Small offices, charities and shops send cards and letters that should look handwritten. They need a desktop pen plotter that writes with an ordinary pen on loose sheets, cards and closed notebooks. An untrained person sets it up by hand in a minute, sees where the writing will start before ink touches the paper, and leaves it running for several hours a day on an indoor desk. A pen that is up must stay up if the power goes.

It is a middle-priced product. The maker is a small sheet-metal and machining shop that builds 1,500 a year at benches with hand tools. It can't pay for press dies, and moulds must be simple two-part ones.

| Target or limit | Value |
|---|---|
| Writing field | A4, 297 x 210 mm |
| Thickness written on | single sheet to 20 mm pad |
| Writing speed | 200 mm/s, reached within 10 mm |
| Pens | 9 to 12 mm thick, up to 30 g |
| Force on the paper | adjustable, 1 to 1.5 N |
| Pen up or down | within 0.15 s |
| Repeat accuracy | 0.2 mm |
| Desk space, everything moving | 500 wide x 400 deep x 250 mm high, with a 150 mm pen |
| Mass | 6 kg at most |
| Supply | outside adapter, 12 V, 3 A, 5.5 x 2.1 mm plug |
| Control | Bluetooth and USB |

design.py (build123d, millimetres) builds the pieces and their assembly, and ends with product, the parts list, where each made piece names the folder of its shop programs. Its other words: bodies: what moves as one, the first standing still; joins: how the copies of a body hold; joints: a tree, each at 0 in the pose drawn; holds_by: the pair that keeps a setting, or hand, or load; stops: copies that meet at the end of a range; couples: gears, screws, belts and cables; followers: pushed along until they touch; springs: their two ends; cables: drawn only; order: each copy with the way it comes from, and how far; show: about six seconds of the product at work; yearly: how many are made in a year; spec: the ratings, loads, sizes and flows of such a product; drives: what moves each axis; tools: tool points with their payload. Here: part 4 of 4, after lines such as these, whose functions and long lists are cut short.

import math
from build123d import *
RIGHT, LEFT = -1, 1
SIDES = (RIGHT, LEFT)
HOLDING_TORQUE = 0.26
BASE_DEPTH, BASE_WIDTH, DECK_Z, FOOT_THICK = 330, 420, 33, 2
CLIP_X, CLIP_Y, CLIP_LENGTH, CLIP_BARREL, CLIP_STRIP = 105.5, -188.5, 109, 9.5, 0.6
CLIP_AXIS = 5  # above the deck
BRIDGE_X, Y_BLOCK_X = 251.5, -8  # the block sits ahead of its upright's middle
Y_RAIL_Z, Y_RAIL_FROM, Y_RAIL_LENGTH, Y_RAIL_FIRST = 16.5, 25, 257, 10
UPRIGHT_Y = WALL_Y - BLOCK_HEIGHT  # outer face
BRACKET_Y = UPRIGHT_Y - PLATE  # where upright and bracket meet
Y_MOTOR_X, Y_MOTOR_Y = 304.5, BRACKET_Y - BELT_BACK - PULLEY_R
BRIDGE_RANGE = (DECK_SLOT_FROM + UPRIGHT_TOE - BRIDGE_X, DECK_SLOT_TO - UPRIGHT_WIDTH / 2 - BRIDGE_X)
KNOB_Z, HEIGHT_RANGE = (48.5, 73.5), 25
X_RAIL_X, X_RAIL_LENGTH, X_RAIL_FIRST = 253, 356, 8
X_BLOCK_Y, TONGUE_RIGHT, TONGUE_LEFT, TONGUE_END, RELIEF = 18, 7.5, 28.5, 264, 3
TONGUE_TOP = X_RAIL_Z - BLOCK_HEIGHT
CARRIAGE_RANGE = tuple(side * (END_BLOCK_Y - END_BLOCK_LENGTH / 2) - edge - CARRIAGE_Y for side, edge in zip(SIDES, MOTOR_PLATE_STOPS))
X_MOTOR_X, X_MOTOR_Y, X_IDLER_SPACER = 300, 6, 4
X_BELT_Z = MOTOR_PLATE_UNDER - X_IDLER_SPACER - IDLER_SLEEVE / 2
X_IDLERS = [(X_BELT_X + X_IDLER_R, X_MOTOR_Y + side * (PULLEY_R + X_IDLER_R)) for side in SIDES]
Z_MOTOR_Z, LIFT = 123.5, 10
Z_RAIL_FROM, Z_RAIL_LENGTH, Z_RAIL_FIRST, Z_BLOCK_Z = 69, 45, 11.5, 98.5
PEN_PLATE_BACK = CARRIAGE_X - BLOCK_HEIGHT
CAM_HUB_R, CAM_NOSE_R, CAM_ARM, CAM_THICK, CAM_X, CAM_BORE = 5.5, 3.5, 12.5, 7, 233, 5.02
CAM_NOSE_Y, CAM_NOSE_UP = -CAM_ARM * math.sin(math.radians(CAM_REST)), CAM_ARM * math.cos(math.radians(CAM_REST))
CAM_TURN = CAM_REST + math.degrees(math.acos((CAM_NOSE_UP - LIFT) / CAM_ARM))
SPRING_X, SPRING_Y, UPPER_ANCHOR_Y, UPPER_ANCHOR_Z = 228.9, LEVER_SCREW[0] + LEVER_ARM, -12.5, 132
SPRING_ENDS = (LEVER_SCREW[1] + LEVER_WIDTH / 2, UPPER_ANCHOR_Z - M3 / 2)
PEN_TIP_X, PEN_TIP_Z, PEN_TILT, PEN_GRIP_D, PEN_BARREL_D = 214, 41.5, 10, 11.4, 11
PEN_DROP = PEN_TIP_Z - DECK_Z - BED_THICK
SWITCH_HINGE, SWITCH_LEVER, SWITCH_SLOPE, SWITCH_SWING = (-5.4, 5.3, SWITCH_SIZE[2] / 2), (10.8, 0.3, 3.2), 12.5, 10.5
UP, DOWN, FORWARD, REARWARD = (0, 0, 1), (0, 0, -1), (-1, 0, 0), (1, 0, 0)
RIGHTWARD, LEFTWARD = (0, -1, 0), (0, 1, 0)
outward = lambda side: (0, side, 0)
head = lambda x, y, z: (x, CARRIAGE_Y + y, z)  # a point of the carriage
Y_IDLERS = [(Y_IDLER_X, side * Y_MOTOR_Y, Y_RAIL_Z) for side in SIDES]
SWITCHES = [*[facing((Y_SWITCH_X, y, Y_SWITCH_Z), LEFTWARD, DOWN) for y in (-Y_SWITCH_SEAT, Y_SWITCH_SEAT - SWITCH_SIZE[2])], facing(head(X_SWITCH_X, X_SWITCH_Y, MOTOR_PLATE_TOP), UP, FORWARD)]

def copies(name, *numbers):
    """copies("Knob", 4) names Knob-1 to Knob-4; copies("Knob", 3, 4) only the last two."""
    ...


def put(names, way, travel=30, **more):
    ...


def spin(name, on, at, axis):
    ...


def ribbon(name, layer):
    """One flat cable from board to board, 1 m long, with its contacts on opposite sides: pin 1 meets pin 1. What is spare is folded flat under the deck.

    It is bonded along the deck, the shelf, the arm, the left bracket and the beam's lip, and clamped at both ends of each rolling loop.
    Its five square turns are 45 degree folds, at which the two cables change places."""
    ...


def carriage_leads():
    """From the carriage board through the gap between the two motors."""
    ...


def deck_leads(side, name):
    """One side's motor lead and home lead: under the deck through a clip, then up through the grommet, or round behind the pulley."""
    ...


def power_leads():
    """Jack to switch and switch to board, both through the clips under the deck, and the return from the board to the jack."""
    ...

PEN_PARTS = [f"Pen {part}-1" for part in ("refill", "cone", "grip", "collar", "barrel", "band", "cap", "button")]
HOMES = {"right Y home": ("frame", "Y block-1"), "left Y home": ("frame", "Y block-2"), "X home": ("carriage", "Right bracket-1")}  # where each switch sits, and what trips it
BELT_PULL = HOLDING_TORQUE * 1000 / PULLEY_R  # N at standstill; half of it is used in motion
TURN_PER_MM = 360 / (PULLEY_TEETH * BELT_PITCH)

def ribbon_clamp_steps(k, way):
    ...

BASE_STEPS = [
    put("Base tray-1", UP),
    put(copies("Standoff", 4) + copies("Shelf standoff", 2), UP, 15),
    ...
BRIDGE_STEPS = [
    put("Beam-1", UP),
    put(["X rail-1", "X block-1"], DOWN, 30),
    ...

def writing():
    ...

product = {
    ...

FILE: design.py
    "joints": [
        {"name": "Y travel", "type": "slide", "on": "frame", "moves": "uprights", "at": [BRIDGE_X, -UPRIGHT_Y, Y_RAIL_Z], "axis": REARWARD, "range": BRIDGE_RANGE},
        {"name": "bridge height", "type": "slide", "on": "uprights", "moves": "beam", "at": [BRIDGE_X, -BRACKET_Y, KNOB_Z[1]], "axis": UP, "range": [0, HEIGHT_RANGE], "holds_by": ["Knob washer-1", "Upright-1"]},  # all four knobs clamp
        {"name": "X travel", "type": "slide", "on": "beam", "moves": "carriage", "at": head(X_RAIL_X, X_BLOCK_Y, TONGUE_TOP), "axis": LEFTWARD, "range": CARRIAGE_RANGE},
        {**spin("lift cam", "carriage", head(CAM_X, 0, Z_MOTOR_Z), FORWARD), "range": [0, CAM_TURN]},
        # The bed ends the pen's way down. Without a pen, or with the bridge raised, the slide follows the cam for all of LIFT, to the stop screw
        {"name": "pen lift", "type": "slide", "on": "carriage", "moves": "pen slide", "at": head(PEN_PLATE_BACK, 0, Z_BLOCK_Z), "axis": UP, "range": [-PEN_DROP, CAM_ARM - CAM_NOSE_UP]},
        *[spin(f"{name} Y rotor", "frame", (Y_MOTOR_X, side * Y_MOTOR_Y, Y_RAIL_Z), UP) for name, side in (("right", RIGHT), ("left", LEFT))],
        *[spin(f"{name} Y idler", "frame", at, UP) for name, at in zip(("right", "left"), Y_IDLERS)],
        spin("X rotor", "carriage", head(X_MOTOR_X, X_MOTOR_Y, X_BELT_Z), UP),
        *[spin(f"{name} X idler", "carriage", head(x, y, X_BELT_Z), UP) for name, (x, y) in zip(("right", "left"), X_IDLERS)],
        *[{**spin(name, on, (place * Pos(SWITCH_HINGE)).position, -Plane(place).z_dir), "range": [0, SWITCH_SWING]} for (name, (on, _)), place in zip(HOMES.items(), SWITCHES)],
        # The torsion spring inside the clip's barrel holds it shut
        {**spin("paper clip", "frame", (CLIP_X, CLIP_Y, DECK_Z + CLIP_AXIS), REARWARD), "range": [0, 35], "holds_by": ["Paper clip lever-1", "Paper clip base-1"]},
    ],
    "stops": [
        *[{"joint": "Y travel", "at": end, "between": [name, "Base tray-1"]} for end in BRIDGE_RANGE for name in copies("Upright", 2)],
        *[{"joint": "X travel", "at": end, "between": ["Motor plate-1", name]} for end, name in zip(CARRIAGE_RANGE, copies("End block", 2))],
        {"joint": "bridge height", "at": 0, "between": ["Knob-1", "Upright-1"]},
        {"joint": "bridge height", "at": HEIGHT_RANGE, "between": ["Knob-2", "Upright-1"]},
        {"joint": "lift cam", "at": 0, "between": ["Cam-1", "Cam stop screw-1"]},
        {"joint": "pen lift", "at": -PEN_DROP, "between": ["Pen refill-1", "Bed sheet-1"]},
    ],

    "couples": [
        {"follows": "right Y rotor", "drive": "Y travel", "ratio": TURN_PER_MM, "between": ["Pulley-1", "Belt clamp-1"], "belt": "Y belt-1"},
        {"follows": "left Y rotor", "drive": "Y travel", "ratio": -TURN_PER_MM, "between": ["Pulley-2", "Belt clamp-2"], "belt": "Y belt-2"},
        {"follows": "right Y idler", "drive": "right Y rotor", "between": ["Y idler-1", "Pulley-1"], "belt": "Y belt-1"},
        {"follows": "left Y idler", "drive": "left Y rotor", "between": ["Y idler-2", "Pulley-2"], "belt": "Y belt-2"},
        {"follows": "X rotor", "drive": "X travel", "ratio": -TURN_PER_MM, "between": ["Pulley-3", "X belt left run-1"], "belt": "X belt loop-1"},
        {"follows": "right X idler", "drive": "X travel", "between": ["X idler-1", "X belt right run-1"], "friction": True},
        {"follows": "left X idler", "drive": "X travel", "between": ["X idler-2", "X belt left run-1"], "friction": True},
    ],
    "followers": [
        {"joint": "pen lift", "between": ["Shoe-1", "Cam-1"], "toward": -1},
        # The switches' own springs push their levers out.
        *[{"joint": name, "between": [f"Home switch lever-{k}", striker], "toward": -1} for k, (name, (_, striker)) in enumerate(HOMES.items(), 1)],
    ],
    "springs": [{"copy": "Pen spring-1", "from": ["carriage", head(SPRING_X, SPRING_Y, SPRING_ENDS[0])], "to": ["pen slide", head(SPRING_X, SPRING_Y, SPRING_ENDS[1])]}],
    "drives": [
        *[{"joint": "Y travel", "by": [f"Y motor-{k}", f"Y motor shaft-{k}"], "rated": round(BELT_PULL / 2), "peak": round(BELT_PULL), "speed": 200} for k in (1, 2)],  # one on each upright
        {"joint": "X travel", "by": ["X motor-1", "X motor shaft-1"], "rated": round(BELT_PULL / 2), "peak": round(BELT_PULL), "speed": 200},
        {"joint": "lift cam", "by": ["Z motor-1", "Z motor shaft-1"], "rated": HOLDING_TORQUE / 2, "peak": HOLDING_TORQUE, "speed": 1200},
    ],
    "tools": [{"on": "Pen holder-1", "at": head(PEN_TIP_X, 0, PEN_TIP_Z), "payload_kg": 0.03}],
    # Supply rails: 12 V, 3 A from the outside adapter through jack, rocker switch, fuse and polarity diode; the switch cuts all drives.
    #               3.3 V, 0.5 A from the board's converter for controller, USB bridge, driver logic, home inputs and pointer.
    # Right and left Y motor, 1.3 A each: drivers U4 and U7, sockets J2 and J5, flat four-core leads through the grommets.
    # X motor and lift motor, 1.3 A each: drivers U5 and U6, sockets J6 and J7, one flat cable each with three 0.5 A conductors to a coil end, then the carriage board and four-core leads.
    # Right and left Y home switch: pulled-up inputs at J3 and J4. X home switch: the outer conductors of the X cable. All three are normally closed, so a broken lead stops the axis.
    # Each Y motor homes on its own switch. Pointer, 20 mA: transistor Q3, the outer conductors of the lift motor's cable.
    # There are no brakes, encoders or fans. The pen is homed against the cam's stop screw. A lead of several cores is drawn as one cable
    "cables": [*power_leads(), *deck_leads(RIGHT, "right"), *deck_leads(LEFT, "left"), ribbon("X motor", 1), ribbon("Z motor", 0), *carriage_leads()],
    "order": [
        *BASE_STEPS,
        {"group": "bridge", "steps": BRIDGE_STEPS},
        put("@bridge", UP, 70),
        *[put(copies(name, 2 * k - 1, 2 * k), outward(side), 12) for k, side in enumerate(SIDES, 1) for name in ("Knob washer", "Knob")],
        put("Ribbon washer-3", REARWARD, 25), *ribbon_clamp_steps(3, REARWARD), *ribbon_clamp_steps(4, FORWARD),
        put(PEN_PARTS, (-math.sin(math.radians(PEN_TILT)), 0, math.cos(math.radians(PEN_TILT))), 90),
        put("Thumb screw-1", FORWARD, 15),
    ],
    "show": writing(),
    "spec": {
        "grams": 4900,
        "size": [BASE_DEPTH + 7, BASE_WIDTH, None], "volts": 12, "watts": 36,  # the rocker stands out 5 in front, the jack 2 behind
        "work": [{"drive": "lift cam", "by": "motor", "out": "pen lift", "travel": PEN_DROP, "newtons": 2, "rated": HOLDING_TORQUE * 1000}],
    },
}
